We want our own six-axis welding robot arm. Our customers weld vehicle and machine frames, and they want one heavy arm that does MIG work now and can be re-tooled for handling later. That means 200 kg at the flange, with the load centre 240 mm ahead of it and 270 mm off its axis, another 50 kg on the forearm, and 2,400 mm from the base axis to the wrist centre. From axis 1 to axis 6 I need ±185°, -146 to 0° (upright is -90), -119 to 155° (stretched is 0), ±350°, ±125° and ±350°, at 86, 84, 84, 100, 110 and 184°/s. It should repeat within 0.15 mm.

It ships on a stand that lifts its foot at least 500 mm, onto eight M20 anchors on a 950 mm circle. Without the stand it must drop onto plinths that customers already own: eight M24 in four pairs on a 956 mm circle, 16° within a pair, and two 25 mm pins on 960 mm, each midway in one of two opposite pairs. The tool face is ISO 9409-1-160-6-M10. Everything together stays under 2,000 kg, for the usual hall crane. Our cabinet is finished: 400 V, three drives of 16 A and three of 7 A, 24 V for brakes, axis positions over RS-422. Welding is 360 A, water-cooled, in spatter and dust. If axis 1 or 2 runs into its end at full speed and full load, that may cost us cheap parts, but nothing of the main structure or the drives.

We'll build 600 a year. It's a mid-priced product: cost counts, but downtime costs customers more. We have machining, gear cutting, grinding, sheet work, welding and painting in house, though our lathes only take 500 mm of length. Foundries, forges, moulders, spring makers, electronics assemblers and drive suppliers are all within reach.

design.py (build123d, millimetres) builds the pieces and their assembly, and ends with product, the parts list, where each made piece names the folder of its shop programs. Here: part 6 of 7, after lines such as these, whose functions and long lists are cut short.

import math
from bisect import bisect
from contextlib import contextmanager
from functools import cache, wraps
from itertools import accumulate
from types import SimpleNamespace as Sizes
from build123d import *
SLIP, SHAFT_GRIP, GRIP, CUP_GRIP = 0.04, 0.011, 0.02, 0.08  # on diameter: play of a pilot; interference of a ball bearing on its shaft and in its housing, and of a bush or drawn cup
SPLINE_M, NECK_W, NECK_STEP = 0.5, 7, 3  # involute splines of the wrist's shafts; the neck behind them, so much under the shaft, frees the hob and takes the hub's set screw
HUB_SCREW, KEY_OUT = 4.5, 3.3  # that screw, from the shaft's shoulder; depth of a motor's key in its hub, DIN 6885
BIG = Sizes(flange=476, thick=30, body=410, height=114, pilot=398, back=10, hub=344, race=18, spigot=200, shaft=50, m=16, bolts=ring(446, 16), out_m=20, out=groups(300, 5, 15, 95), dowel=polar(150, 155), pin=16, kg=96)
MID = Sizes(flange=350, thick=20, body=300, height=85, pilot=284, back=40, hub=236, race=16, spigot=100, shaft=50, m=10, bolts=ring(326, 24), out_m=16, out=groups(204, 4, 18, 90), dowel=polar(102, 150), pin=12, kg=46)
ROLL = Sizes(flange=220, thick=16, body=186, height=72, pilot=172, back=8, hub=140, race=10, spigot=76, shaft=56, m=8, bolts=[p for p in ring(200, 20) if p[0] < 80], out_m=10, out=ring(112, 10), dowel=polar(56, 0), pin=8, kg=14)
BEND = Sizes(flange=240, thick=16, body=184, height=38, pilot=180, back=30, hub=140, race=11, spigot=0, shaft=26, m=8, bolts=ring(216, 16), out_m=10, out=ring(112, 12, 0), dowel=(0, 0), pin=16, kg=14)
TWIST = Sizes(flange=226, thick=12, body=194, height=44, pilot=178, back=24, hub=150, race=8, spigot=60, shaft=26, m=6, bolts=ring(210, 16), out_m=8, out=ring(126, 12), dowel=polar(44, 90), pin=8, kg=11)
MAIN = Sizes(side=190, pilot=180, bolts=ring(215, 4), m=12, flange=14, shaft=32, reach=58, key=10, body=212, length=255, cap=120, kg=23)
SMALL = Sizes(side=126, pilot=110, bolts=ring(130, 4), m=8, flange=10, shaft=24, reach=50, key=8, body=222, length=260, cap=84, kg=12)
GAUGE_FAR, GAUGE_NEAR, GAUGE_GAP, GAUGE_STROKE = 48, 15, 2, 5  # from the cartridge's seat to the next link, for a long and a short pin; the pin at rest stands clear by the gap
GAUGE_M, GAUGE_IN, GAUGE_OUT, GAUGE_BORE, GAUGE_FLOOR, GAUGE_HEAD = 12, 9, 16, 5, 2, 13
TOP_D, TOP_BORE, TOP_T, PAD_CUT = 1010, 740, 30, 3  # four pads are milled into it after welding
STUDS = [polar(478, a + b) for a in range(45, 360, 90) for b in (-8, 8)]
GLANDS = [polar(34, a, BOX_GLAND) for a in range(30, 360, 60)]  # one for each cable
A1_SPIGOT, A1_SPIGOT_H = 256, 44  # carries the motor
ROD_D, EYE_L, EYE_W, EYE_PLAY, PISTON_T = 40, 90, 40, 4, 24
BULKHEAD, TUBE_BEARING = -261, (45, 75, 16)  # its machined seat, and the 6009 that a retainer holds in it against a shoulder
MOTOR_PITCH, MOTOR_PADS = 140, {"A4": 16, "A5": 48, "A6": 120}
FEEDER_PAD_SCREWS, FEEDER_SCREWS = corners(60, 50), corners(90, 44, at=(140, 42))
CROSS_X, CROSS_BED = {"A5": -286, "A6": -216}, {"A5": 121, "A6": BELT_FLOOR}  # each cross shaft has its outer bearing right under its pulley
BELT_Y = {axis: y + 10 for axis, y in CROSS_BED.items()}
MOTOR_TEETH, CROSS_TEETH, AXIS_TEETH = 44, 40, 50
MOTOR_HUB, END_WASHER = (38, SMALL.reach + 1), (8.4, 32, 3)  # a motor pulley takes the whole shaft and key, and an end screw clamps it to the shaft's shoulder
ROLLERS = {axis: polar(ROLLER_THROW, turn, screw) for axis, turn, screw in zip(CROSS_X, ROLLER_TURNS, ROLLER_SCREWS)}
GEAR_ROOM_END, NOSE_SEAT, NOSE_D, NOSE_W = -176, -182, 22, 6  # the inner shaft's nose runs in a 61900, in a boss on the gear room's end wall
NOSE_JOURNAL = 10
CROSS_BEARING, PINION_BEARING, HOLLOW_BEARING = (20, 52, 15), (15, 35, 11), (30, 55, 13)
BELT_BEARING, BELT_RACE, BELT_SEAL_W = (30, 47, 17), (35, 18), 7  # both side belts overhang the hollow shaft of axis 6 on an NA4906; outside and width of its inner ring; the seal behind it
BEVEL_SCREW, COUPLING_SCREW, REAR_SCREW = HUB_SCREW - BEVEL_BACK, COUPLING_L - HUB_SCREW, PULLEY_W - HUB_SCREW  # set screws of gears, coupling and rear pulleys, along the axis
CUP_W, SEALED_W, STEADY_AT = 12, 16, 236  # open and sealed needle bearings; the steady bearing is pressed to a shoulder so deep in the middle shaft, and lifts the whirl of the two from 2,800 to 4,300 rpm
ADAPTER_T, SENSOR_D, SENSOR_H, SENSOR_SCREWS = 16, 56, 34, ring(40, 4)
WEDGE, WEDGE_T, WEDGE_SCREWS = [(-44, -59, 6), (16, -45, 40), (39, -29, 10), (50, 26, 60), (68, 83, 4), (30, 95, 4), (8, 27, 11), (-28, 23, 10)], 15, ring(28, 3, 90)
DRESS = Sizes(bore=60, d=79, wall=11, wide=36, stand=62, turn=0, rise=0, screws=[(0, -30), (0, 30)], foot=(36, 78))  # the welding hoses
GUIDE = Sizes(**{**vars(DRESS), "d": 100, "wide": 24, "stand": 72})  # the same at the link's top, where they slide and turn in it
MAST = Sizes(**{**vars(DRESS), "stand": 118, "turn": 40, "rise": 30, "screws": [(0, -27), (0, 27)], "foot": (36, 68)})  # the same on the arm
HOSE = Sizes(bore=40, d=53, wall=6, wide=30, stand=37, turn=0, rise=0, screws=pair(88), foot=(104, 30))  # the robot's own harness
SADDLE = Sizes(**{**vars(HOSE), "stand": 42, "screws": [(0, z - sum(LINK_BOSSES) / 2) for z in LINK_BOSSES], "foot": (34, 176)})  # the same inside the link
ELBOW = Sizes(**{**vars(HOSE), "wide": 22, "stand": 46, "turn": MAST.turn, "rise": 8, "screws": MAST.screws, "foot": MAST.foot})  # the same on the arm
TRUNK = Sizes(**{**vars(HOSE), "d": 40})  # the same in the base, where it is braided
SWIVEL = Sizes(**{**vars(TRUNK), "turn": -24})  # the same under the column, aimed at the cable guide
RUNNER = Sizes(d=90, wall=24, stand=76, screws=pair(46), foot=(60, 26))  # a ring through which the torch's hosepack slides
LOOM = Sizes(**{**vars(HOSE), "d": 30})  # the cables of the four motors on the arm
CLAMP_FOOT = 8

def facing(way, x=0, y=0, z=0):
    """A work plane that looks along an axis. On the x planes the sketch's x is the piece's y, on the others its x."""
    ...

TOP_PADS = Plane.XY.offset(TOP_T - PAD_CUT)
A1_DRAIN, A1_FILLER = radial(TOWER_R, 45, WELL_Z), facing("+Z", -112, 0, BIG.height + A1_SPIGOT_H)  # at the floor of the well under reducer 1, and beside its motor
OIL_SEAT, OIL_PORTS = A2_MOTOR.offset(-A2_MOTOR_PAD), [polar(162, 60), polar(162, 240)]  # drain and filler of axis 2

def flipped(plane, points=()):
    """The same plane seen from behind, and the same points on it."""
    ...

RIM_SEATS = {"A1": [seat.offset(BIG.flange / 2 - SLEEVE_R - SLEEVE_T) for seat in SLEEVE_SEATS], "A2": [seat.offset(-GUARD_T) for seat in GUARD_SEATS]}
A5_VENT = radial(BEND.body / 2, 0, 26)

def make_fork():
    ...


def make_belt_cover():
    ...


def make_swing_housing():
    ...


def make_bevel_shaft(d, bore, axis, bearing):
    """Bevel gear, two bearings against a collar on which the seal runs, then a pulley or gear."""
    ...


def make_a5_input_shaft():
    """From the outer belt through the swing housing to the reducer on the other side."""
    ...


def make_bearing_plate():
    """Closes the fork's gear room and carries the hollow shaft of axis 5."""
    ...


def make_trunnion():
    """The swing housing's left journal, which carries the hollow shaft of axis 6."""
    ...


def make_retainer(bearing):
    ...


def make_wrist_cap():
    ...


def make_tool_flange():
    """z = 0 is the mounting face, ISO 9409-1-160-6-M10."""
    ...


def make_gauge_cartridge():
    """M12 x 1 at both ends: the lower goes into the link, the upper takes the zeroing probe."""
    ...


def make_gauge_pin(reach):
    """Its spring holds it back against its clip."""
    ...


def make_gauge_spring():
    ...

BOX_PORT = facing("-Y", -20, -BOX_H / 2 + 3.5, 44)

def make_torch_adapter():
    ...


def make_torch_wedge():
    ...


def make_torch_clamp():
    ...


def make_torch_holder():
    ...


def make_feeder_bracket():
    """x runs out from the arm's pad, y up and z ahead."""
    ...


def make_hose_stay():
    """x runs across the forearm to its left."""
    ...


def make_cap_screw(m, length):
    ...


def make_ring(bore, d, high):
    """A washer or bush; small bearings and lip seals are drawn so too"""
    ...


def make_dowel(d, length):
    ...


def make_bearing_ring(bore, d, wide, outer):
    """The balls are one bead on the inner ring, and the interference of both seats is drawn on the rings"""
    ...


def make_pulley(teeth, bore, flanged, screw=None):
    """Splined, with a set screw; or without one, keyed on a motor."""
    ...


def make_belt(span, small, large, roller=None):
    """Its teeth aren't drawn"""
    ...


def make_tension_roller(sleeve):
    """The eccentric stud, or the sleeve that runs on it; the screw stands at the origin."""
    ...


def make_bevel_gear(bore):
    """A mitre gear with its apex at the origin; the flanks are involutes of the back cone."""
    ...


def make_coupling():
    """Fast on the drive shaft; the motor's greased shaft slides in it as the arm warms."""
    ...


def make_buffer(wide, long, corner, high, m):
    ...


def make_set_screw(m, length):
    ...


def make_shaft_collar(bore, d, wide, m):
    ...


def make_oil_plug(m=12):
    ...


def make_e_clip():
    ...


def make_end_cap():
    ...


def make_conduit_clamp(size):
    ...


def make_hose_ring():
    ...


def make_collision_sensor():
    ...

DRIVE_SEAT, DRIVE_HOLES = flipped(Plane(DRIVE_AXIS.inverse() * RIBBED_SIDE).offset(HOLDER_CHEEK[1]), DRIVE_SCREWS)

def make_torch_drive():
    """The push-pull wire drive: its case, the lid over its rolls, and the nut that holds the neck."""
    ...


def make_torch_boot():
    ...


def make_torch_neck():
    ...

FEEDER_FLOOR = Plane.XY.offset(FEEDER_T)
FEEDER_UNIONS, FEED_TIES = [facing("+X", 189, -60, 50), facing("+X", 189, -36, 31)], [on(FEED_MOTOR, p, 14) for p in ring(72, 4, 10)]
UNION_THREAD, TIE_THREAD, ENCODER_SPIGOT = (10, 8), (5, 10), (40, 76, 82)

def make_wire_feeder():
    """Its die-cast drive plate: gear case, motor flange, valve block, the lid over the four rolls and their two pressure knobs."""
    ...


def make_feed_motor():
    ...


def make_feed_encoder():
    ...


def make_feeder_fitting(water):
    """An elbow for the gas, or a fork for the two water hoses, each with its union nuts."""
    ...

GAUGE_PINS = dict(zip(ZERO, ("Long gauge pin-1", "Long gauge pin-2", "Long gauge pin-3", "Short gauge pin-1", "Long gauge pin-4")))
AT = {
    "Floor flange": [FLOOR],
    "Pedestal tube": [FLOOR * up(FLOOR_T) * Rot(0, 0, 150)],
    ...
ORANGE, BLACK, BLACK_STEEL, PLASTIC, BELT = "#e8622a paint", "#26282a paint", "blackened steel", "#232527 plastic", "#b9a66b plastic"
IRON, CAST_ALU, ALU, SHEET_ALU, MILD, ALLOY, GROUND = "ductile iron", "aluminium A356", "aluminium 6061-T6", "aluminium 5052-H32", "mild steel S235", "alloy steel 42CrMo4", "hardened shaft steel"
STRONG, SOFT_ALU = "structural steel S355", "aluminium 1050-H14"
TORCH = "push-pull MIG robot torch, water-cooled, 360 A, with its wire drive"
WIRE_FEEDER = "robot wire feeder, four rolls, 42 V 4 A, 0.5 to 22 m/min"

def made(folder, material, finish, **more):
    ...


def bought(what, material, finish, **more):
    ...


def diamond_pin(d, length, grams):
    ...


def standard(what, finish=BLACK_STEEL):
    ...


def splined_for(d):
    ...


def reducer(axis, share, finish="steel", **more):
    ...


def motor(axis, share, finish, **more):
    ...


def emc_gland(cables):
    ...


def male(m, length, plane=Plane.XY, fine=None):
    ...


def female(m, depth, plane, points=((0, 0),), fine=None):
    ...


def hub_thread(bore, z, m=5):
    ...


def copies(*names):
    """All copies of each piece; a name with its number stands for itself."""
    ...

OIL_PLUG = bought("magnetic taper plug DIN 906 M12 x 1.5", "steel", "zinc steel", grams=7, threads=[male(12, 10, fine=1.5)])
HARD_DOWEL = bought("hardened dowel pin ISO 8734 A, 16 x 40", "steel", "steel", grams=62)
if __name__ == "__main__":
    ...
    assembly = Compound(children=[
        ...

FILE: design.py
        *[place * make_ring(15 + SLIP, 21 + CUP_GRIP, CUP_W) for place in AT["Front needle bearing"]],  # Front needle bearing
        *[place * make_ring(NOSE_JOURNAL + SLIP, NOSE_D + GRIP / 2, NOSE_W) for place in AT["Nose bearing"]],  # Nose bearing
        *[place * make_ring(15 + SLIP, 28, 4) for place in AT["Thrust bearing"]],  # Thrust bearing
        *[place * make_ring(15 + SLIP, 21 + CUP_GRIP, SEALED_W) for place in AT["Steady bearing"]],  # Steady bearing
        *[place * make_ring(45, 65, 8) for place in AT["A4 input seal"]],  # A4 input seal
        *[place * make_ring(30, 37, 4) for place in AT["Tube seal"]],  # Tube seal
        *[place * make_ring(15, 21, 3) for place in AT["Inner shaft seal"]],  # Inner shaft seal
        *[place * make_ring(25, 52, 7) for place in AT["Cross shaft seal"]],  # Cross shaft seal
        *[place * make_ring(35, BELT_BEARING[1], BELT_SEAL_W) for place in AT["Hollow shaft seal"]],  # Hollow shaft seal
        *[place * make_oil_plug() for place in AT["Wrist oil plug"]],  # Wrist oil plug
        *[place * make_oil_plug(10) for place in AT["A4 oil plug"]],  # A4 oil plug

        *[place * make_shaft_collar(15, 25, 12, 6) for place in AT["Shaft collar"]],  # Shaft collar
        *[place * make_set_screw(6, 6) for place in AT["Shaft collar screw"]],  # Shaft collar screw
        *[place * make_shaft_collar(30, 45, 16, 8) for place in AT["Tube collar"]],  # Tube collar
        *[place * make_set_screw(8, 8) for place in AT["Tube collar screw"]],  # Tube collar screw
        *[place * make_pulley(MOTOR_TEETH, 45, True, REAR_SCREW) for place in AT["A4 shaft pulley"]],  # A4 shaft pulley
        *[place * make_set_screw(5, 5) for place in AT["A4 shaft pulley screw"]],  # A4 shaft pulley screw
        *[place * make_pulley(MOTOR_TEETH, 30, True, REAR_SCREW) for place in AT["A5 shaft pulley"]],  # A5 shaft pulley
        *[place * make_set_screw(5, 5) for place in AT["A5 shaft pulley screw"]],  # A5 shaft pulley screw
        *[place * make_pulley(MOTOR_TEETH, SMALL.shaft, False) for place in AT["Motor pulley"]],  # Motor pulley
        *[place * make_ring(*END_WASHER) for place in AT["Pulley washer"]],  # Pulley washer
        *[place * make_cap_screw(8, 20) for place in AT["Motor pulley screw"]],  # Motor pulley screw
        *[place * make_belt(MOTOR_PITCH, MOTOR_TEETH, MOTOR_TEETH) for place in AT["Motor belt"]],  # Motor belt
        *[place * make_coupling() for place in AT["A6 coupling"]],  # A6 coupling
        *[place * make_set_screw(5, 5) for place in AT["A6 coupling screw"]],  # A6 coupling screw
        *[place * make_fork() for place in AT["Fork"]],  # Fork
        *[place * make_bearing_plate() for place in AT["Bearing plate"]],  # Bearing plate
        *[place * make_cap_screw(6, 20) for place in AT["Plate screw"]],  # Plate screw
        *[place * make_end_cap() for place in AT["End cap"]],  # End cap
        *[place * make_bevel_shaft(15, 0, "A5", CROSS_BEARING) for place in AT["Long bevel shaft"]],  # Long bevel shaft
        *[place * make_bevel_shaft(15, 0, "A6", CROSS_BEARING) for place in AT["Short bevel shaft"]],  # Short bevel shaft
        *[place * make_bevel_shaft(15, 0, "A6", PINION_BEARING) for place in AT["Pinion shaft"]],  # Pinion shaft
        *[place * make_bevel_shaft(30, 21, "A6", HOLLOW_BEARING) for place in AT["Hollow bevel shaft"]],  # Hollow bevel shaft
        *[place * make_a5_input_shaft() for place in AT["A5 input shaft"]],  # A5 input shaft
        *[place * make_bevel_gear(15) for place in AT["Bevel gear"]],  # Bevel gear
        *[place * make_set_screw(5, 5) for place in AT["Bevel gear screw"]],  # Bevel gear screw
        *[place * make_bevel_gear(30) for place in AT["Hollow bevel gear"]],  # Hollow bevel gear
        *[place * make_set_screw(5, 5) for place in AT["Hollow bevel gear screw"]],  # Hollow bevel gear screw
        *[place * make_pulley(CROSS_TEETH, 15, True, HUB_SCREW) for place in AT["Cross pulley"]],  # Cross pulley
        *[place * make_set_screw(5, 5) for place in AT["Cross pulley screw"]],  # Cross pulley screw
        *[place * make_pulley(AXIS_TEETH, 15, False, HUB_SCREW) for place in AT["A5 input pulley"]],  # A5 input pulley
        *[place * make_set_screw(5, 5) for place in AT["A5 input pulley screw"]],  # A5 input pulley screw
        *[place * make_pulley(AXIS_TEETH, 30, False, HUB_SCREW) for place in AT["Hollow pulley"]],  # Hollow pulley
        *[place * make_set_screw(5, 5) for place in AT["Hollow pulley screw"]],  # Hollow pulley screw
        *[place * make_belt(-CROSS_X["A5"], CROSS_TEETH, AXIS_TEETH, ROLLERS["A5"]) for place in AT["A5 belt"]],  # A5 belt
        *[place * make_belt(-CROSS_X["A6"], CROSS_TEETH, AXIS_TEETH, ROLLERS["A6"]) for place in AT["A6 belt"]],  # A6 belt
        *[place * make_tension_roller(False) for place in AT["Roller stud"]],  # Roller stud
        *[place * make_tension_roller(True) for place in AT["Roller sleeve"]],  # Roller sleeve
        *[place * make_ring(6.4, 14, BELT_Y["A5"] - BELT_Y["A6"]) for place in AT["Roller spacer"]],  # Roller spacer
        *[place * make_cap_screw(6, 70) for place in AT["A5 roller screw"]],  # A5 roller screw
        *[place * make_cap_screw(6, 40) for place in AT["A6 roller screw"]],  # A6 roller screw
        *[place * make_retainer(PINION_BEARING) for place in AT["Retainer"]],  # Retainer
        *[place * make_retainer(CROSS_BEARING) for place in AT["Cross retainer"]],  # Cross retainer
        *[place * make_retainer(TUBE_BEARING) for place in AT["Tube retainer"]],  # Tube retainer
        *[place * make_cap_screw(5, 12) for place in AT["Retainer screw"]],  # Retainer screw
        *[place * make_belt_cover() for place in AT["Belt cover"]],  # Belt cover
        *[place * make_cap_screw(5, 50) for place in AT["Cover screw"]],  # Cover screw
        *[place * make_wrist_cap() for place in AT["Wrist cap"]],  # Wrist cap
        *[place * make_cap_screw(5, 12) for place in AT["Cap screw"]],  # Cap screw
        *[place * make_buffer(34, 34, 14, 8, 6) for place in AT["A5 buffer"]],  # A5 buffer
        *[place * make_swing_housing() for place in AT["Swing housing"]],  # Swing housing
        *[place * make_bearing_ring(100, 125, 13, True) for place in AT["Trunnion bearing outer"]],  # Trunnion bearing outer
        *[place * make_bearing_ring(100, 125, 13, False) for place in AT["Trunnion bearing inner"]],  # Trunnion bearing inner
        *[place * make_trunnion() for place in AT["Trunnion"]],  # Trunnion
        *[place * make_cap_screw(6, 35) for place in AT["Trunnion screw"]],  # Trunnion screw
        *[place * make_tool_flange() for place in AT["Tool flange"]],  # Tool flange
        *[place * make_gauge_cartridge() for place in AT["Gauge cartridge"]],  # Gauge cartridge
        *[place * make_gauge_pin(GAUGE_FAR) for place in AT["Long gauge pin"]],  # Long gauge pin
        *[place * make_gauge_pin(GAUGE_NEAR) for place in AT["Short gauge pin"]],  # Short gauge pin
        *[place * make_gauge_spring() for place in AT["Gauge spring"]],  # Gauge spring
        *[place * make_e_clip() for place in AT["Gauge clip"]],  # Gauge clip
        *[place * make_dowel(10, 20) for place in AT["Tool pin"]],  # Tool pin
        *[place * make_torch_adapter() for place in AT["Torch adapter"]],  # Torch adapter
        *[place * make_cap_screw(10, 20) for place in AT["Adapter screw"]],  # Adapter screw
        *[place * make_collision_sensor() for place in AT["Collision mount"]],  # Collision mount
        *[place * make_cap_screw(6, 25) for place in AT["Mount screw"]],  # Mount screw
        *[place * make_torch_wedge() for place in AT["Torch wedge"]],  # Torch wedge
        *[place * make_cap_screw(6, 20) for place in AT["Wedge screw"]],  # Wedge screw
        *[place * make_torch_clamp() for place in AT["Torch clamp"]],  # Torch clamp
        *[place * make_cap_screw(6, 25) for place in AT["Torch clamp screw"]],  # Torch clamp screw
        *[place * make_torch_holder() for place in AT["Torch holder"]],  # Torch holder
        *[place * make_cap_screw(6, 50) for place in AT["Holder screw"]],  # Holder screw
        *[place * make_torch_drive() for place in AT["Torch drive"]],  # Torch drive
        *[place * make_torch_boot() for place in AT["Torch boot"]],  # Torch boot
        *[place * make_torch_neck() for place in AT["Torch neck"]],  # Torch neck
        *[place * make_cap_screw(6, 16) for place in AT["Drive screw"]],  # Drive screw
        *[place * make_hose_stay() for place in AT["Hose stay"]],  # Hose stay
        *[place * make_cap_screw(10, 25) for place in AT["Stay screw"]],  # Stay screw
        *[place * make_hose_ring() for place in AT["Hose ring"]],  # Hose ring
        *[place * make_cap_screw(6, 14) for place in AT["Hose ring screw"]],  # Hose ring screw
        *[place * make_feeder_bracket() for place in AT["Feeder bracket"]],  # Feeder bracket
        *[place * make_cap_screw(8, 16) for place in AT["Feeder bracket screw"]],  # Feeder bracket screw
        *[place * make_wire_feeder() for place in AT["Wire feeder"]],  # Wire feeder
        *[place * make_feed_motor() for place in AT["Feed motor"]],  # Feed motor
        *[place * make_feed_encoder() for place in AT["Feed encoder"]],  # Feed encoder
        *[place * make_feeder_fitting(False) for place in AT["Gas fitting"]],  # Gas fitting
        *[place * make_feeder_fitting(True) for place in AT["Water fitting"]],  # Water fitting
        *[place * make_cap_screw(6, 16) for place in AT["Feeder screw"]],  # Feeder screw
        *[place * make_conduit_clamp(TRUNK) for place in AT["Trunk clamp"]],  # Trunk clamp
        *[place * make_cap_screw(6, 20) for place in AT["Trunk clamp screw"]],  # Trunk clamp screw
        *[place * make_conduit_clamp(SWIVEL) for place in AT["Swivel clamp"]],  # Swivel clamp
        *[place * make_cap_screw(6, 20) for place in AT["Swivel clamp screw"]],  # Swivel clamp screw
        *[place * make_conduit_clamp(HOSE) for place in AT["Hose clamp"]],  # Hose clamp
        *[place * make_cap_screw(6, 20) for place in AT["Hose clamp screw"]],  # Hose clamp screw
        *[place * make_conduit_clamp(ELBOW) for place in AT["Elbow clamp"]],  # Elbow clamp
        *[place * make_cap_screw(6, 20) for place in AT["Elbow clamp screw"]],  # Elbow clamp screw
        *[place * make_conduit_clamp(LOOM) for place in AT["Loom clamp"]],  # Loom clamp
        *[place * make_cap_screw(6, 20) for place in AT["Loom clamp screw"]],  # Loom clamp screw
        *[place * make_conduit_clamp(DRESS) for place in AT["Dress clamp"]],  # Dress clamp
        *[place * make_cap_screw(6, 20) for place in AT["Dress clamp screw"]],  # Dress clamp screw
        *[place * make_conduit_clamp(GUIDE) for place in AT["Guide clamp"]],  # Guide clamp
        *[place * make_cap_screw(6, 20) for place in AT["Guide clamp screw"]],  # Guide clamp screw
        *[place * make_conduit_clamp(MAST) for place in AT["Tall clamp"]],  # Tall clamp
        *[place * make_cap_screw(6, 20) for place in AT["Tall clamp screw"]],  # Tall clamp screw
        *[place * make_conduit_clamp(SADDLE) for place in AT["Hose saddle"]],  # Hose saddle
        *[place * make_cap_screw(6, 30) for place in AT["Saddle screw"]],  # Saddle screw
    ])

    product = {
        "name": "Six-axis welding robot",
        "yearly": 600,
        "pieces": {
            "Floor flange": made("floor_flange", STRONG, ORANGE),
            "Pedestal tube": made("pedestal_tube", MILD, ORANGE),
            "Top flange": made("top_flange", MILD, ORANGE, threads=female(24, TOP_T - PAD_CUT, TOP_PADS, STUDS)),
            "Anchor": standard("ROD M20x80", "zinc steel"),
            "Anchor washer": standard("ISO7089 M20", "zinc steel"),
            "Anchor nut": standard("ISO4032 M20", "zinc steel"),
            "Foot stud": standard("ROD M24x100", "zinc steel"),
            "Foot pin": bought("locating pin DIN 6321 B 25", "steel", "steel", grams=105),
            "Flattened foot pin": bought("flattened locating pin DIN 6321 C 25", "steel", "steel", grams=60),
            "Base": made("base", IRON, ORANGE, threads=female(12, 14, A1_DRAIN, fine=1.5)),
            "Foot washer": standard("ISO7089 M24", "zinc steel"),
            "Foot nut": standard("ISO4032 M24", "zinc steel"),
            "Front band": made("front_band", "steel DC01", BLACK),
            "Rear band": made("rear_band", "steel DC01", BLACK),
            "Band grommet": bought("slit grommet for a hole of 54", "rubber EPDM", "black rubber", grams=9),
            "Band screw": standard("ISO4762 M5x12"),
            "Connector panel": made("connector_panel", MILD, BLACK),
            "Panel screw": standard("ISO4762 M10x20"),
            "Earth screw": standard("ISO4762 M8x30", "zinc steel"),
            "Earth washer": standard("ISO7089 M8", "zinc steel"),
            "Earth nut": standard("ISO4032 M8", "zinc steel"),
            "Junction box": made("junction_box", CAST_ALU, BLACK, threads=female(20, 13, BOX_PORT, fine=1.5) + female(20, 8, facing("-Z"), GLANDS, 1.5)),
            "Box screw": standard("ISO4762 M6x16"),
            "Resolver gland": emc_gland("4 to 7"),
            "Main motor gland": emc_gland("10 to 14"),
            "Wrist motor gland": emc_gland("7 to 11"),
            "Resolver board": made("resolver_board", "FR4", "green plastic"),
            "Board screw": standard("ISO4762 M3x8"),
            "Lid gasket": made("lid_gasket", "foam", "black rubber"),
            "Lid washer": standard("ISO7089 M5", "zinc steel"),
            "Data lid": made("data_lid", SHEET_ALU, BLACK),
            "Power lid": made("power_lid", SHEET_ALU, BLACK),
            "Lid screw": standard("ISO4762 M5x12"),
            "Motor socket": bought("heavy-duty bulkhead socket 24 B, 830 V, with gasket, earth terminal, three modules of 6 contacts of 40 A and three of 6 of 16 A", "aluminium A380", "grey paint", grams=380),
            "Socket screw": standard("ISO4762 M4x10"),
            "Data socket": bought("M23 panel socket, 17 pins, 60 V 7 A", "brass C360", "nickel", grams=60, threads=[male(20, 9, fine=1.5)]),
            "Blind plug": bought("blind plug M20 x 1.5", "PA6", PLASTIC, grams=6, threads=[male(20, 9, fine=1.5)]),
            "Panel hood": made("panel_hood", MILD, BLACK),
            "Hose shelf": made("hose_shelf", MILD, BLACK),
            "Hood screw": standard("ISO4762 M6x10"),
            "Shelf screw": standard("ISO4762 M6x16"),
            "A1 reducer case": reducer("A1", 0.34, ORANGE, threads=[t for seat in RIM_SEATS["A1"] for t in female(6, 18, seat)]),
            "A1 reducer carrier": reducer("A1", 0.39, threads=female(BIG.out_m, 2.2 * BIG.out_m, Plane.XY.offset(BIG.height), BIG.out) + female(MAIN.m, 26, Plane.XY.offset(BIG.height + A1_SPIGOT_H), MAIN.bolts) + female(12, 14, A1_FILLER, fine=1.5)),
            "A1 main bearing": reducer("A1", 0.02),
            "A1 output seal": reducer("A1", 0.001, "black rubber"),
            "A1 cycloid disc": reducer("A1", 0.085),
            "A1 crank": reducer("A1", 0.015),
            "A1 input gear": reducer("A1", 0.015),
            "A1 pilot seal": bought(f"ORING {BIG.pilot - 5}x3", "rubber NBR", "black rubber"),
            "A1 case screw": standard("ISO4762 M16x55"),
            "A1 hub screw": standard("ISO4762 M20x65"),
            "A1 dowel": diamond_pin(16, 32, 40),
            "A1 motor": motor("A1", 0.3, BLACK),
            "A1 stator": motor("A1", 0.35, "copper"),
            "A1 brake": motor("A1", 0.1, "steel"),
            "A1 resolver": motor("A1", 0.02, "steel"),
            "A1 rotor": motor("A1", 0.23, "steel", threads=female(MAIN.m, 27, facing("-Z", z=-MAIN.reach))),
            "A1 draw screw": standard("ISO4762 M12x45"),
            "A1 motor screw": standard("ISO4762 M12x35"),
            "A2 reducer case": reducer("A2", 0.34, ORANGE, threads=[t for seat in RIM_SEATS["A2"] for t in female(6, 18, seat)]),
            "A2 reducer carrier": reducer("A2", 0.39),
            "A2 main bearing": reducer("A2", 0.02),
            "A2 output seal": reducer("A2", 0.001, "black rubber"),
            "A2 cycloid disc": reducer("A2", 0.085),
            "A2 crank": reducer("A2", 0.015),
            "A2 input gear": reducer("A2", 0.015),
            "A2 pilot seal": bought(f"ORING {BIG.pilot - 5}x3", "rubber NBR", "black rubber"),
            "A2 case screw": standard("ISO4762 M16x55", ORANGE),
            "A2 hub screw": standard("ISO4762 M20x120"),
            "A2 dowel": diamond_pin(16, 32, 40),
            "A2 motor": motor("A2", 0.3, BLACK),
            "A2 stator": motor("A2", 0.35, "copper"),
            "A2 brake": motor("A2", 0.1, "steel"),
            "A2 resolver": motor("A2", 0.02, "steel"),
            "A2 rotor": motor("A2", 0.23, "steel", threads=female(MAIN.m, 27, facing("-Z", z=-MAIN.reach))),
            "A2 draw screw": standard("ISO4762 M12x45"),
            "A2 motor screw": standard("ISO4762 M12x30"),
            "A3 reducer case": reducer("A3", 0.34, ORANGE),
            "A3 reducer carrier": reducer("A3", 0.39, threads=female(MID.out_m, 2.2 * MID.out_m, Plane.XY.offset(MID.height), MID.out)),
            "A3 main bearing": reducer("A3", 0.02),
            "A3 output seal": reducer("A3", 0.001, "black rubber"),
            "A3 cycloid disc": reducer("A3", 0.085),
            "A3 crank": reducer("A3", 0.015),
            "A3 input gear": reducer("A3", 0.015),
            "A3 pilot seal": bought(f"ORING {MID.pilot - 5}x3", "rubber NBR", "black rubber"),
            "A3 case screw": standard("ISO4762 M10x40", ORANGE),
            "A3 hub screw": standard("ISO4762 M16x60"),
            "A3 dowel": diamond_pin(12, 24, 17),
            "A3 motor": motor("A3", 0.3, BLACK),
            "A3 stator": motor("A3", 0.35, "copper"),
            "A3 brake": motor("A3", 0.1, "steel"),
            "A3 resolver": motor("A3", 0.02, "steel"),
            "A3 rotor": motor("A3", 0.23, "steel", threads=female(MAIN.m, 27, facing("-Z", z=-MAIN.reach))),
            "A3 draw screw": standard("ISO4762 M12x45"),
            "A3 motor screw": standard("ISO4762 M12x35"),
            "A4 reducer case": reducer("A4", 0.42, ORANGE, threads=female(ROLL.m, ROLL.thick, Plane.XY.offset(ROLL.thick), ROLL.bolts)),
            "A4 reducer carrier": reducer("A4", 0.5),
            "A4 main bearing": reducer("A4", 0.03),
            "A4 output seal": reducer("A4", 0.001, "black rubber"),
            "A4 input gear": reducer("A4", 0.02),
            "A4 pilot seal": bought(f"ORING {ROLL.pilot - 5}x3", "rubber NBR", "black rubber"),
            "A4 case screw": standard("ISO4762 M8x35", ORANGE),
            "A4 hub screw": standard("ISO4762 M10x80"),
            "A4 dowel": diamond_pin(8, 20, 6),
            "A4 motor": motor("A4", 0.3, BLACK),
            "A4 stator": motor("A4", 0.35, "copper"),
            "A4 brake": motor("A4", 0.1, "steel"),
            "A4 resolver": motor("A4", 0.02, "steel"),
            "A4 rotor": motor("A4", 0.23, "steel", threads=female(SMALL.m, 18, facing("-Z", z=-SMALL.reach))),
            "A4 motor screw": standard("ISO4762 M8x20"),
            "A5 reducer case": reducer("A5", 0.42, ORANGE, threads=female(8, BEND.race, A5_VENT, fine=1)),
            "A5 reducer carrier": reducer("A5", 0.5, threads=female(BEND.out_m, 2.2 * BEND.out_m, Plane.XY.offset(BEND.height), BEND.out)),
            "A5 main bearing": reducer("A5", 0.03),
            "A5 output seal": reducer("A5", 0.001, "black rubber"),
            "A5 input gear": reducer("A5", 0.01),
            "A5 pilot seal": bought(f"ORING {BEND.pilot - 5}x3", "rubber NBR", "black rubber"),
            "A5 case screw": standard("ISO4762 M8x40", ORANGE),
            "A5 vent plug": bought("hexagon taper plug M8 x 1", "steel", "zinc steel", grams=14, threads=[male(8, 8, fine=1)]),
            "A5 hub screw": standard("ISO4762 M10x45"),
            "A5 dowel": standard("ISO2338 16x50", "steel"),
            "A5 motor": motor("A5", 0.3, BLACK),
            "A5 stator": motor("A5", 0.35, "copper"),
            "A5 brake": motor("A5", 0.1, "steel"),
            "A5 resolver": motor("A5", 0.02, "steel"),
            "A5 rotor": motor("A5", 0.23, "steel", threads=female(SMALL.m, 18, facing("-Z", z=-SMALL.reach))),
            "A5 motor screw": standard("ISO4762 M8x20"),
            "A6 reducer case": reducer("A6", 0.42, ORANGE),
            "A6 reducer carrier": reducer("A6", 0.5, threads=female(TWIST.out_m, 2.2 * TWIST.out_m, Plane.XY.offset(TWIST.height), TWIST.out)),
            "A6 main bearing": reducer("A6", 0.03),
            "A6 output seal": reducer("A6", 0.001, "black rubber"),
            "A6 input gear": reducer("A6", 0.02),
            "A6 pilot seal": bought(f"ORING {TWIST.pilot - 5}x3", "rubber NBR", "black rubber"),
            "A6 case screw": standard("ISO4762 M6x25", ORANGE),
            "A6 hub screw": standard("ISO4762 M8x25"),
            "A6 dowel": diamond_pin(8, 20, 6),
            "A6 motor": motor("A6", 0.3, BLACK),
            "A6 stator": motor("A6", 0.35, "copper"),
            "A6 brake": motor("A6", 0.1, "steel"),
            "A6 resolver": motor("A6", 0.02, "steel"),
            "A6 rotor": motor("A6", 0.23, "steel"),
            "A6 motor screw": standard("ISO4762 M8x25"),
            "Cable guide": made("cable_guide", SHEET_ALU, "aluminium"),
            "Front guide": made("front_guide", SHEET_ALU, "aluminium"),
            "Cable guide screw": standard("ISO10642 M6x12"),
            "Stop track": made("stop_track", STRONG, BLACK_STEEL),
            "Stop track screw": standard("ISO4762 M16x90"),
            "Track dowel": HARD_DOWEL,
            "Stop slider": made("stop_slider", STRONG, BLACK_STEEL),
            "A1 buffer": made("crush_block", SOFT_ALU, BLACK),
            "Stop pin": made("stop_pin", ALLOY, BLACK_STEEL),
            "Stop post": made("stop_post", STRONG, BLACK),
            "Stop post screw": standard("ISO4762 M16x90", ORANGE),
            "Post dowel": HARD_DOWEL,
            "A2 buffer": made("crush_block", SOFT_ALU, BLACK),
            "Column": made("column", IRON, ORANGE, threads=female(12, 24, OIL_SEAT, OIL_PORTS, 1.5)),
            "Oil plug": OIL_PLUG,
            "A2 input seal": bought("radial shaft seal 50 x 72 x 8", "rubber NBR", "black rubber", grams=30),
            "Shoulder guard": made("shoulder_guard", MILD, BLACK),
            "Guard screw": standard("ISO10642 M6x30"),
            "Balancer bracket": made("balancer_bracket", IRON, ORANGE),
            "Bracket pin": standard("ISO2338 16x50", "steel"),
            "Bracket bolt": standard("ISO4017 M24x75", "zinc steel"),
            "Trunnion pin": made("trunnion_pin", ALLOY, BLACK_STEEL),
            "Balancer drum": made("balancer_drum", CAST_ALU, BLACK),
            "Trunnion bush": bought("flanged graphite-plugged bronze bush 50 x 56 x 24", "phosphor bronze", "bronze", grams=160),
            "Rod bush": bought("graphite-plugged bronze bush 40 x 50 x 50", "phosphor bronze", "bronze", grams=310),
            "Rod wiper": bought("metal-cased rod wiper 40 x 50 x 7", "rubber NBR", "black rubber", grams=14),
            "Drum lid": made("drum_lid", STRONG, BLACK),
            "Drum screw": standard("ISO4762 M8x30"),
            "Outer spring": made("outer_spring", "spring steel", BLACK_STEEL),
            "Middle spring": made("middle_spring", "spring steel", BLACK_STEEL),
            "Inner spring": made("inner_spring", "spring steel", BLACK_STEEL),
            "Balancer rod": made("balancer_rod", GROUND, "steel"),
            "Spring plate": made("spring_plate", "steel C45", BLACK_STEEL),
            "Guide strip": bought("bronze-filled PTFE piston guide band 15 x 1.5, cut from the coil", "PTFE", "brown plastic", grams=63, flexible=True),
            "Spring seat": made("spring_seat", "steel C45", BLACK_STEEL),
            "Seat screw": standard("ISO4762 M6x30"),
            "Rod bolt": standard("ISO4017 M24x60", "zinc steel"),
            "Rod end": bought("rod end with PTFE-lined plain bearing 50, shank M24, 100 kN", "steel", BLACK_STEEL, grams=1900, threads=[male(24, 38, facing("+X", -EYE_L))]),
            "Link arm": made("link_arm", IRON, ORANGE),
            "Crank pin": made("crank_pin", ALLOY, BLACK_STEEL),
            "Pin screw": standard("ISO10642 M5x12"),
            "Arm": made("arm", CAST_ALU, ORANGE),
            "A3 input seal": bought("radial shaft seal 50 x 72 x 8", "rubber NBR", "black rubber", grams=30),
            "A3 buffer": bought("stop buffer 44 x 50 x 25, stud M8", "TPU", "black rubber", grams=85, threads=[male(8, 10)]),
            "Motor carrier": made("motor_carrier", CAST_ALU, ORANGE),
            "Carrier pin": standard("ISO2338 8x20", "steel"),
            "Carrier screw": standard("ISO4762 M8x25"),
            "Motor slide": made("motor_slide", MILD, BLACK_STEEL),
            "Slide screw": standard("ISO4762 M8x25"),
            "Wrist housing": made("wrist_housing", CAST_ALU, ORANGE),
            "Housing screw": standard("ISO4762 M10x80"),
            "A4 drive shaft": made("a4_drive_shaft", STRONG, "steel"),
            "A4 rear spline": made("a4_rear_spline", ALLOY, "steel"),
            "A4 front spline": made("a4_front_spline", ALLOY, "steel"),
            "A5 drive shaft": made("a5_drive_shaft", STRONG, "steel"),
            "A5 rear spline": made("a5_rear_spline", ALLOY, "steel"),
            "A5 front spline": made("a5_front_spline", ALLOY, "steel"),
            "A6 drive shaft": made("a6_drive_shaft", STRONG, "steel"),
            "A6 rear spline": made("a6_rear_spline", ALLOY, "steel"),
            "A6 front spline": made("a6_front_spline", ALLOY, "steel"),
            "Tube bearing outer": bought("ball bearing 6009-2RS", "steel", "steel", grams=144),
            "Tube bearing inner": bought("ball bearing 6009-2RS", "steel", "steel", grams=96),
            "Hollow shaft bearing outer": bought("ball bearing 6006-2RS", "steel", "steel", grams=72),
            "Hollow shaft bearing inner": bought("ball bearing 6006-2RS", "steel", "steel", grams=48),
            "Belt bearing outer": bought("sealed needle bearing NA4906-2RS", "steel", "steel", grams=70),
            "Belt bearing inner": bought("sealed needle bearing NA4906-2RS", "steel", "steel", grams=36),
            "Support ring": bought("support ring DIN 988 S 30 x 42", "steel", "steel", grams=13),
            "Pinion bearing outer": bought("ball bearing 6202-2RS", "steel", "steel", grams=27),
            "Pinion bearing inner": bought("ball bearing 6202-2RS", "steel", "steel", grams=18),
            "Cross bearing outer": bought("ball bearing 6304-2RS", "steel", "steel", grams=86),
            "Cross bearing inner": bought("ball bearing 6304-2RS", "steel", "steel", grams=58),
            "Large needle bearing": bought("sealed needle bearing HK3016-2RS", "steel", "steel", grams=31),
            "Small needle bearing": bought("sealed needle bearing HK1516-2RS", "steel", "steel", grams=15),
            "Rear needle bearing": bought("needle bearing NK15/16 with sealing ring G15x23x3", "steel", "steel", grams=23),
            "Front needle bearing": bought("needle bearing HK1512", "steel", "steel", grams=11),
            "Nose bearing": bought("ball bearing 61900", "steel", "steel", grams=10),
            "Thrust bearing": bought("needle thrust bearing AXK1528 with two washers", "steel", "steel", grams=10),
            "Steady bearing": bought("sealed needle bearing HK1516-2RS", "steel", "steel", grams=15),
            "A4 input seal": bought("radial shaft seal 45 x 65 x 8", "rubber FKM", "black rubber", grams=24),
            "Tube seal": bought("radial shaft seal 30 x 37 x 4", "rubber FKM", "black rubber", grams=3),
            "Inner shaft seal": bought("radial shaft seal 15 x 21 x 3", "rubber FKM", "black rubber", grams=1),
            "Cross shaft seal": bought("radial shaft seal 25 x 52 x 7", "rubber FKM", "black rubber", grams=20),
            "Hollow shaft seal": bought("radial shaft seal 35 x 47 x 7", "rubber FKM", "black rubber", grams=10),
            "Wrist oil plug": OIL_PLUG,
            "A4 oil plug": bought("magnetic taper plug DIN 906 M10 x 1", "steel", "zinc steel", grams=4, threads=[male(10, 8, fine=1)]),
            "Shaft collar": bought("shaft collar DIN 705 A 15", "steel", "steel", grams=27, threads=hub_thread(15, 6, 6)),
            "Shaft collar screw": standard("ISO4026 M6x6"),
            "Tube collar": bought("shaft collar DIN 705 A 30", "steel", "steel", grams=105, threads=hub_thread(30, 8, 8)),
            "Tube collar screw": standard("ISO4026 M8x8"),
            "A4 shaft pulley": bought("timing pulley AT5, 44 teeth, 28 wide, " + splined_for(45), "steel", "steel", grams=470, threads=hub_thread(45 - NECK_STEP, REAR_SCREW)),
            "A4 shaft pulley screw": standard("ISO4026 M5x5"),
            "A5 shaft pulley": bought("timing pulley AT5, 44 teeth, 28 wide, " + splined_for(30), "steel", "steel", grams=650, threads=hub_thread(30 - NECK_STEP, REAR_SCREW)),
            "A5 shaft pulley screw": standard("ISO4026 M5x5"),
            "Motor pulley": bought("timing pulley AT5, 44 teeth, 28 wide, hub 38, 51 overall, bore 24 H7 with keyway", "steel", "steel", grams=800),
            "Pulley washer": bought("hardened shaft end washer 8.4 x 32 x 3", "steel", BLACK_STEEL, grams=18),
            "Motor pulley screw": standard("ISO4762 M8x20"),
            "Motor belt": bought("high-strength timing belt 25 AT5 / 500", "TPU", BELT, grams=43),
            "A6 coupling": bought("sleeve coupling, one bore 24 H7 with keyway, one " + splined_for(15), "steel", "steel", grams=520, threads=hub_thread(15 - NECK_STEP, COUPLING_SCREW)),
            "A6 coupling screw": standard("ISO4026 M5x5"),
            "Fork": made("fork", CAST_ALU, ORANGE),
            "Bearing plate": made("bearing_plate", ALU, "aluminium"),
            "Plate screw": standard("ISO4762 M6x20"),
            "End cap": bought("press-in end cap 62", "steel", ORANGE, grams=60),
            "Long bevel shaft": made("long_bevel_shaft", ALLOY, "steel"),
            "Short bevel shaft": made("short_bevel_shaft", ALLOY, "steel"),
            "Pinion shaft": made("pinion_shaft", ALLOY, "steel"),
            "Hollow bevel shaft": made("hollow_bevel_shaft", ALLOY, "steel"),
            "A5 input shaft": made("a5_input_shaft", ALLOY, "steel"),
            "Bevel gear": bought("hardened mitre gear, module 2, 30 teeth, " + splined_for(15), "steel", "steel", grams=200, threads=hub_thread(15 - NECK_STEP, BEVEL_SCREW)),
            "Bevel gear screw": standard("ISO4026 M5x5"),
            "Hollow bevel gear": bought("hardened mitre gear, module 2, 30 teeth, " + splined_for(30), "steel", "steel", grams=170, threads=hub_thread(30 - NECK_STEP, BEVEL_SCREW)),
            "Hollow bevel gear screw": standard("ISO4026 M5x5"),
            "Cross pulley": bought("timing pulley AT5, 40 teeth, 28 wide, " + splined_for(15), "steel", "steel", grams=620, threads=hub_thread(15 - NECK_STEP, HUB_SCREW)),
            "Cross pulley screw": standard("ISO4026 M5x5"),
            "A5 input pulley": bought("timing pulley AT5, 50 teeth, 28 wide, " + splined_for(15), "steel", "steel", grams=990, threads=hub_thread(15 - NECK_STEP, HUB_SCREW)),
            "A5 input pulley screw": standard("ISO4026 M5x5"),
            "Hollow pulley": bought("timing pulley AT5, 50 teeth, 28 wide, " + splined_for(30), "steel", "steel", grams=880, threads=hub_thread(30 - NECK_STEP, HUB_SCREW)),
            "Hollow pulley screw": standard("ISO4026 M5x5"),
            "A5 belt": bought("high-strength timing belt 25 AT5 / 800", "TPU", BELT, grams=68),
            "A6 belt": bought("high-strength timing belt 25 AT5 / 660", "TPU", BELT, grams=56),
            "Roller stud": bought("eccentric tension roller 52 x 28 on sealed needles, throw 10", "steel", "steel", grams=270),
            "Roller sleeve": bought("eccentric tension roller 52 x 28 on sealed needles, throw 10", "steel", "steel", grams=220),
            "Roller spacer": bought("spacer sleeve 6.4 x 14 x 32", "steel", "steel", grams=31),
            "A5 roller screw": standard("ISO4762 M6x70"),
            "A6 roller screw": standard("ISO4762 M6x40"),
            "Retainer": made("retainer", MILD, BLACK_STEEL),
            "Cross retainer": made("cross_retainer", MILD, BLACK_STEEL),
            "Tube retainer": made("tube_retainer", MILD, BLACK_STEEL),
            "Retainer screw": standard("ISO4762 M5x12"),
            "Belt cover": made("belt_cover", CAST_ALU, ORANGE),
            "Cover screw": standard("ISO4762 M5x50", ORANGE),
            "Wrist cap": made("wrist_cap", ALU, "#8f9496 paint"),
            "Cap screw": standard("ISO4762 M5x12"),
            "A5 buffer": bought("stop buffer 34 x 8, stud M6", "TPU", "black rubber", grams=12, threads=[male(6, 8)]),
            "Swing housing": made("swing_housing", CAST_ALU, ORANGE),
            "Trunnion bearing outer": bought("ball bearing 61820-2RS", "steel", "steel", grams=186),
            "Trunnion bearing inner": bought("ball bearing 61820-2RS", "steel", "steel", grams=124),
            "Trunnion": made("trunnion", ALLOY, "steel"),
            "Trunnion screw": standard("ISO4762 M6x35"),
            "Tool flange": made("tool_flange", ALLOY, BLACK_STEEL),
            "Gauge cartridge": made("gauge_cartridge", "stainless steel 303", "stainless steel", threads=[male(GAUGE_M, GAUGE_IN - 2, Plane.XY.offset(-2), 1)]),
            "Long gauge pin": made("long_gauge_pin", "stainless steel 304", "stainless steel"),
            "Short gauge pin": made("short_gauge_pin", "stainless steel 303", "stainless steel"),
            "Gauge spring": made("gauge_spring", "stainless steel 304", "stainless steel"),
            "Gauge clip": standard("DIN6799 4"),
            "Tool pin": standard("ISO2338 10x20", "steel"),
            "Torch adapter": made("torch_adapter", ALU, "aluminium"),
            "Adapter screw": standard("ISO4762 M10x20", "zinc steel"),
            "Collision mount": bought("magnetic breakaway mount for a robot torch", "steel", "dark grey paint", grams=550, threads=female(6, 13, *flipped(Plane.XY, SENSOR_SCREWS)) + female(6, 13, Plane.XY.offset(SENSOR_H), WEDGE_SCREWS)),
            "Mount screw": standard("ISO4762 M6x25"),
            "Torch wedge": made("torch_wedge", ALU, "dark grey paint"),
            "Wedge screw": standard("ISO4762 M6x20"),
            "Torch clamp": made("torch_clamp", ALU, "aluminium"),
            "Torch clamp screw": standard("ISO4762 M6x25"),
            "Torch holder": made("torch_holder", ALU, "aluminium"),
            "Holder screw": standard("ISO4762 M6x50", "zinc steel"),
            "Torch drive": bought(TORCH, "PA6-GF30", "#2e3032 plastic", grams=1850, threads=female(6, 15, DRIVE_SEAT, DRIVE_HOLES)),
            "Torch boot": bought(TORCH, "PA6", "#3a3c3e plastic", grams=150),
            "Drive screw": standard("ISO4762 M6x16", "zinc steel"),
            "Torch neck": bought(TORCH, "copper", "nickel", grams=400),
            "Hose stay": made("hose_stay", MILD, BLACK),
            "Stay screw": standard("ISO4762 M10x25"),
            "Hose ring": bought("sliding ring for a hosepack, bore 90, with threaded inserts", "PA6", PLASTIC, grams=270, threads=female(6, CLAMP_FOOT, *flipped(Plane.XY, RUNNER.screws))),
            "Hose ring screw": standard("ISO4762 M6x14"),
            "Feeder bracket": made("feeder_bracket", MILD, "grey paint"),
            "Feeder bracket screw": standard("ISO4762 M8x16"),
            "Wire feeder": bought(WIRE_FEEDER, "aluminium A380", "#77736c paint", grams=2700, threads=[
                *female(6, 14, *flipped(FEEDER_FLOOR, FEEDER_SCREWS)), *(female(*UNION_THREAD, union, fine=1)[0] for union in FEEDER_UNIONS), *(female(*TIE_THREAD, tie)[0] for tie in FEED_TIES)]),

            "Feed motor": bought(WIRE_FEEDER, "steel", "#5f5c58 paint", grams=1850, threads=[male(*TIE_THREAD, tie) for tie in FEED_TIES]),
            "Feed encoder": bought(WIRE_FEEDER, "PA6", "#b9b3a4 plastic", grams=80),
            "Gas fitting": bought(WIRE_FEEDER, "brass C360", "brass", grams=110, threads=[male(*UNION_THREAD, FEEDER_UNIONS[0], 1)]),
            "Water fitting": bought(WIRE_FEEDER, "brass C360", "brass", grams=260, threads=[male(*UNION_THREAD, FEEDER_UNIONS[1], 1)]),
            "Feeder screw": standard("ISO4762 M6x16"),
            "Trunk clamp": bought("hinged cable clamp, size 40", "PA6-GF30", PLASTIC, grams=65),
            "Trunk clamp screw": standard("ISO4762 M6x20"),
            "Swivel clamp": bought("hinged cable clamp, size 40, on a swivel foot", "PA6-GF30", PLASTIC, grams=75),
            "Swivel clamp screw": standard("ISO4762 M6x20"),
            "Hose clamp": bought("hinged conduit clamp, size 40", "PA6-GF30", PLASTIC, grams=70),
            "Hose clamp screw": standard("ISO4762 M6x20"),
            "Elbow clamp": bought("hinged conduit clamp, size 40, on a narrow swivel foot", "PA6-GF30", PLASTIC, grams=80),
            "Elbow clamp screw": standard("ISO4762 M6x20"),
            "Loom clamp": bought("hinged cable clamp, size 30", "PA6-GF30", PLASTIC, grams=60),
            "Loom clamp screw": standard("ISO4762 M6x20"),
            "Dress clamp": bought("hinged conduit clamp, size 60", "PA6-GF30", PLASTIC, grams=190),
            "Dress clamp screw": standard("ISO4762 M6x20"),
            "Guide clamp": bought("hinged sliding guide for a conduit of size 60", "PA6-GF30", PLASTIC, grams=190),
            "Guide clamp screw": standard("ISO4762 M6x20"),
            "Tall clamp": bought("hinged conduit clamp, size 60, on a tall swivel foot", "PA6-GF30", PLASTIC, grams=260),
            "Tall clamp screw": standard("ISO4762 M6x20"),
            "Hose saddle": bought("hinged conduit clamp, size 40, on a tapped steel foot", "steel", PLASTIC, grams=380, threads=female(6, CLAMP_FOOT, Plane.XY.offset(CLAMP_FOOT), SADDLE.screws)),
            "Saddle screw": standard("ISO4762 M6x30", ORANGE),
        },
        "bodies": {
            "base": copies("Floor flange", "Pedestal tube", "Top flange", "Anchor", "Anchor washer", "Anchor nut", "Foot stud", "Foot pin", "Base", "Foot washer", "Foot nut", "Front band",
                "Rear band", "Band grommet", "Band screw", "Connector panel", "Panel screw", "Earth screw", "Earth washer", "Earth nut", "Junction box", "Box screw", "Resolver board",
                "Board screw", "Lid gasket", "Lid washer", "Data lid", "Power lid", "Lid screw", "Motor socket", "Socket screw", "Data socket", "Panel hood", "Hose shelf", "Hood screw",
                "Shelf screw", "A1 reducer case", "A1 main bearing", "A1 output seal", "A1 pilot seal", "A1 case screw", "Cable guide", "Front guide", "Cable guide screw", "Trunk clamp-1",
                "Trunk clamp screw-1", "Trunk clamp screw-2", "Blind plug-1", "Resolver gland", "Main motor gland", "Wrist motor gland", "Flattened foot pin", "Stop track",
                "Stop track screw", "Track dowel", "Oil plug-3"),
            "column": copies("A1 reducer carrier", "A1 cycloid disc", "A1 crank", "A1 hub screw", "A1 dowel", "A1 motor", "A1 stator", "A1 brake", "A1 resolver", "A1 motor screw",
                "A2 reducer case", "A2 main bearing", "A2 output seal", "A2 pilot seal", "A2 case screw", "A2 motor", "A2 stator", "A2 brake", "A2 resolver", "A2 motor screw", "Column",
                "A2 input seal", "Shoulder guard", "Guard screw", "Balancer bracket", "Bracket pin", "Bracket bolt", "Trunnion pin", "Pin screw-1", "Pin screw-2", "Pin screw-3",
                "Pin screw-4", "Pin screw-5", "Pin screw-6", "Gauge cartridge-1", "Trunk clamp-2", "Trunk clamp screw-3", "Trunk clamp screw-4", "Swivel clamp-1", "Swivel clamp screw-1",
                "Swivel clamp screw-2", "Hose clamp-1", "Hose clamp screw-1", "Hose clamp screw-2", "Dress clamp-1", "Dress clamp-2", "Dress clamp screw-1", "Dress clamp screw-2",
                "Dress clamp screw-3", "Dress clamp screw-4", "Oil plug-1", "Oil plug-2", "Oil plug-4", "Stop pin", "Stop post", "Stop post screw", "Post dowel", "A2 buffer", "Gauge spring-1"),
            "A1 rotor": copies("A1 input gear", "A1 rotor", "A1 draw screw"),
            "link": copies("A2 reducer carrier", "A2 cycloid disc", "A2 crank", "A2 hub screw", "A2 dowel", "A3 reducer carrier", "A3 cycloid disc", "A3 crank", "A3 hub screw", "A3 dowel",
                "Link arm", "Crank pin", "Pin screw-7", "Pin screw-8", "Pin screw-9", "Gauge cartridge-2", "Dress clamp-3", "Dress clamp screw-5", "Dress clamp screw-6", "Guide clamp-1",
                "Guide clamp screw-1", "Guide clamp screw-2", "Hose saddle", "Saddle screw", "Gauge spring-2"),
            "A2 rotor": copies("A2 input gear", "A2 rotor", "A2 draw screw"),
            "arm": copies("A3 reducer case", "A3 main bearing", "A3 output seal", "A3 pilot seal", "A3 case screw", "A3 motor", "A3 stator", "A3 brake", "A3 resolver", "A3 motor screw",
                "A4 reducer carrier", "A4 hub screw", "A4 dowel", "A4 motor", "A4 stator", "A4 brake", "A4 resolver", "A4 motor screw", "A5 motor", "A5 stator", "A5 brake", "A5 resolver",
                "A5 motor screw", "A6 motor", "A6 stator", "A6 brake", "A6 resolver", "A6 motor screw", "Arm", "A3 input seal", "A3 buffer", "Motor carrier", "Carrier pin", "Carrier screw",
                "Wrist housing", "Housing screw", "Tube bearing outer", "Motor belt", "Gauge cartridge-3", "Gauge cartridge-4", "Hose stay", "Stay screw", "Hose ring", "Hose ring screw", "Feeder bracket", "Feeder bracket screw", "Wire feeder",
                "Feed motor", "Feed encoder", "Gas fitting", "Water fitting", "Feeder screw", "Elbow clamp-1", "Elbow clamp screw-1", "Elbow clamp screw-2", "Loom clamp-1", "Loom clamp screw-1", "Loom clamp screw-2", "Tall clamp-1",
                "Tall clamp screw-1", "Tall clamp screw-2", "Motor slide", "Slide screw", "Blind plug-2", "Blind plug-3", "A4 input seal", "Gauge spring-3", "Gauge spring-4",
                "Tube retainer", "Retainer screw-7", "Retainer screw-8"),
            "A3 rotor": copies("A3 input gear", "A3 rotor", "A3 draw screw"),
            "fork": copies("A4 reducer case", "A4 main bearing", "A4 output seal", "A4 pilot seal", "A4 case screw", "A5 reducer carrier", "A5 hub screw", "A5 dowel",
                "Hollow shaft bearing outer-1", "Cross bearing outer-1", "Cross bearing outer-2", "Cross bearing outer-3", "Cross bearing outer-4", "Fork", "Bearing plate",
                "Plate screw", "End cap", "A5 belt", "A6 belt", "Roller stud", "Roller sleeve", "Roller spacer", "A5 roller screw", "A6 roller screw", "Cross retainer",
                "Retainer screw-1", "Retainer screw-2", "Retainer screw-3", "Retainer screw-4", "Belt cover", "Cover screw", "Wrist cap", "Cap screw", "A5 buffer", "Trunnion bearing outer",
                "Gauge cartridge-5", "Nose bearing", "Cross shaft seal", "Wrist oil plug-1", "Wrist oil plug-2", "A4 oil plug", "Gauge spring-5"),
            "A4 shaft": copies("A4 input gear", "A4 drive shaft", "A4 rear spline", "A4 front spline", "Tube bearing inner", "Large needle bearing", "A4 shaft pulley", "A4 shaft pulley screw", "Tube seal"),
            "A4 rotor": copies("A4 rotor", "Motor pulley-1", "Pulley washer-1", "Motor pulley screw-1"),
            "swing": copies("A5 reducer case", "A5 main bearing", "A5 output seal", "A5 pilot seal", "A5 case screw", "A6 reducer case", "A6 main bearing", "A6 output seal",
                "A6 pilot seal", "A6 case screw", "Hollow shaft bearing outer-2", "Belt bearing outer", "Pinion bearing outer-1", "Pinion bearing outer-2", "Retainer",
                "Retainer screw-5", "Retainer screw-6", "Swing housing", "Trunnion bearing inner", "Trunnion", "Trunnion screw", "Hollow shaft seal", "Wrist oil plug-3", "Wrist oil plug-4",
                "Wrist oil plug-5", "Wrist oil plug-6", "A5 vent plug"),
            "A5 input": copies("A5 input gear", "Thrust bearing-2", "Thrust bearing-3", "Shaft collar-2", "Shaft collar screw-2", "A5 input shaft", "A5 input pulley",
                "A5 input pulley screw"),
            "A5 rotor": copies("A5 rotor", "Motor pulley-2", "Pulley washer-2", "Motor pulley screw-2"),
            "flange": copies("A6 reducer carrier", "A6 hub screw", "A6 dowel", "Tool flange", "Tool pin", "Torch adapter", "Adapter screw", "Collision mount", "Mount screw", "Torch wedge",
                "Wedge screw", "Torch clamp", "Torch clamp screw", "Torch holder", "Holder screw", "Torch drive", "Torch boot", "Torch neck", "Drive screw"),
            "A6 input": copies("A6 input gear", "Pinion bearing inner-1", "Pinion bearing inner-2", "Bevel gear-3", "Bevel gear screw-3", "Pinion shaft-1"),
            "A6 rotor": copies("A6 rotor", "A6 drive shaft", "A6 rear spline", "A6 front spline", "Thrust bearing-1", "Shaft collar-1", "Shaft collar screw-1", "A6 coupling", "A6 coupling screw",
                "Bevel gear-4", "Bevel gear screw-4"),
            "drum": copies("Balancer drum", "Trunnion bush", "Rod bush", "Rod wiper", "Drum lid", "Drum screw", "Outer spring", "Middle spring", "Inner spring", "Spring seat", "Seat screw"),
            "rod": copies("Balancer rod", "Spring plate", "Guide strip", "Rod bolt", "Rod end"),
            "A5 shaft": copies("A5 drive shaft", "A5 rear spline", "A5 front spline", "Hollow shaft bearing inner-1", "Rear needle bearing", "Tube collar", "Tube collar screw", "A5 shaft pulley",
                "A5 shaft pulley screw", "Hollow bevel gear-1", "Hollow bevel gear screw-1", "Front needle bearing", "Steady bearing", "Inner shaft seal-1"),
            "A6 hollow": copies("Hollow shaft bearing inner-2", "Belt bearing inner", "Support ring", "Hollow bevel shaft", "Hollow bevel gear-2", "Hollow bevel gear screw-2", "Hollow pulley",
                "Hollow pulley screw", "Small needle bearing", "Inner shaft seal-2"),
            "A5 cross": copies("Cross bearing inner-1", "Cross bearing inner-2", "Long bevel shaft-1", "Bevel gear-1", "Bevel gear screw-1", "Cross pulley-1", "Cross pulley screw-1"),
            "A6 cross": copies("Cross bearing inner-3", "Cross bearing inner-4", "Bevel gear-2", "Bevel gear screw-2", "Cross pulley-2", "Cross pulley screw-2", "Short bevel shaft-1"),
            "stop slider": copies("Stop slider", "A1 buffer"),
            **{f"{axis} gauge": [pin, f"Gauge clip-{axis[1]}"] for axis, pin in GAUGE_PINS.items()},
        },
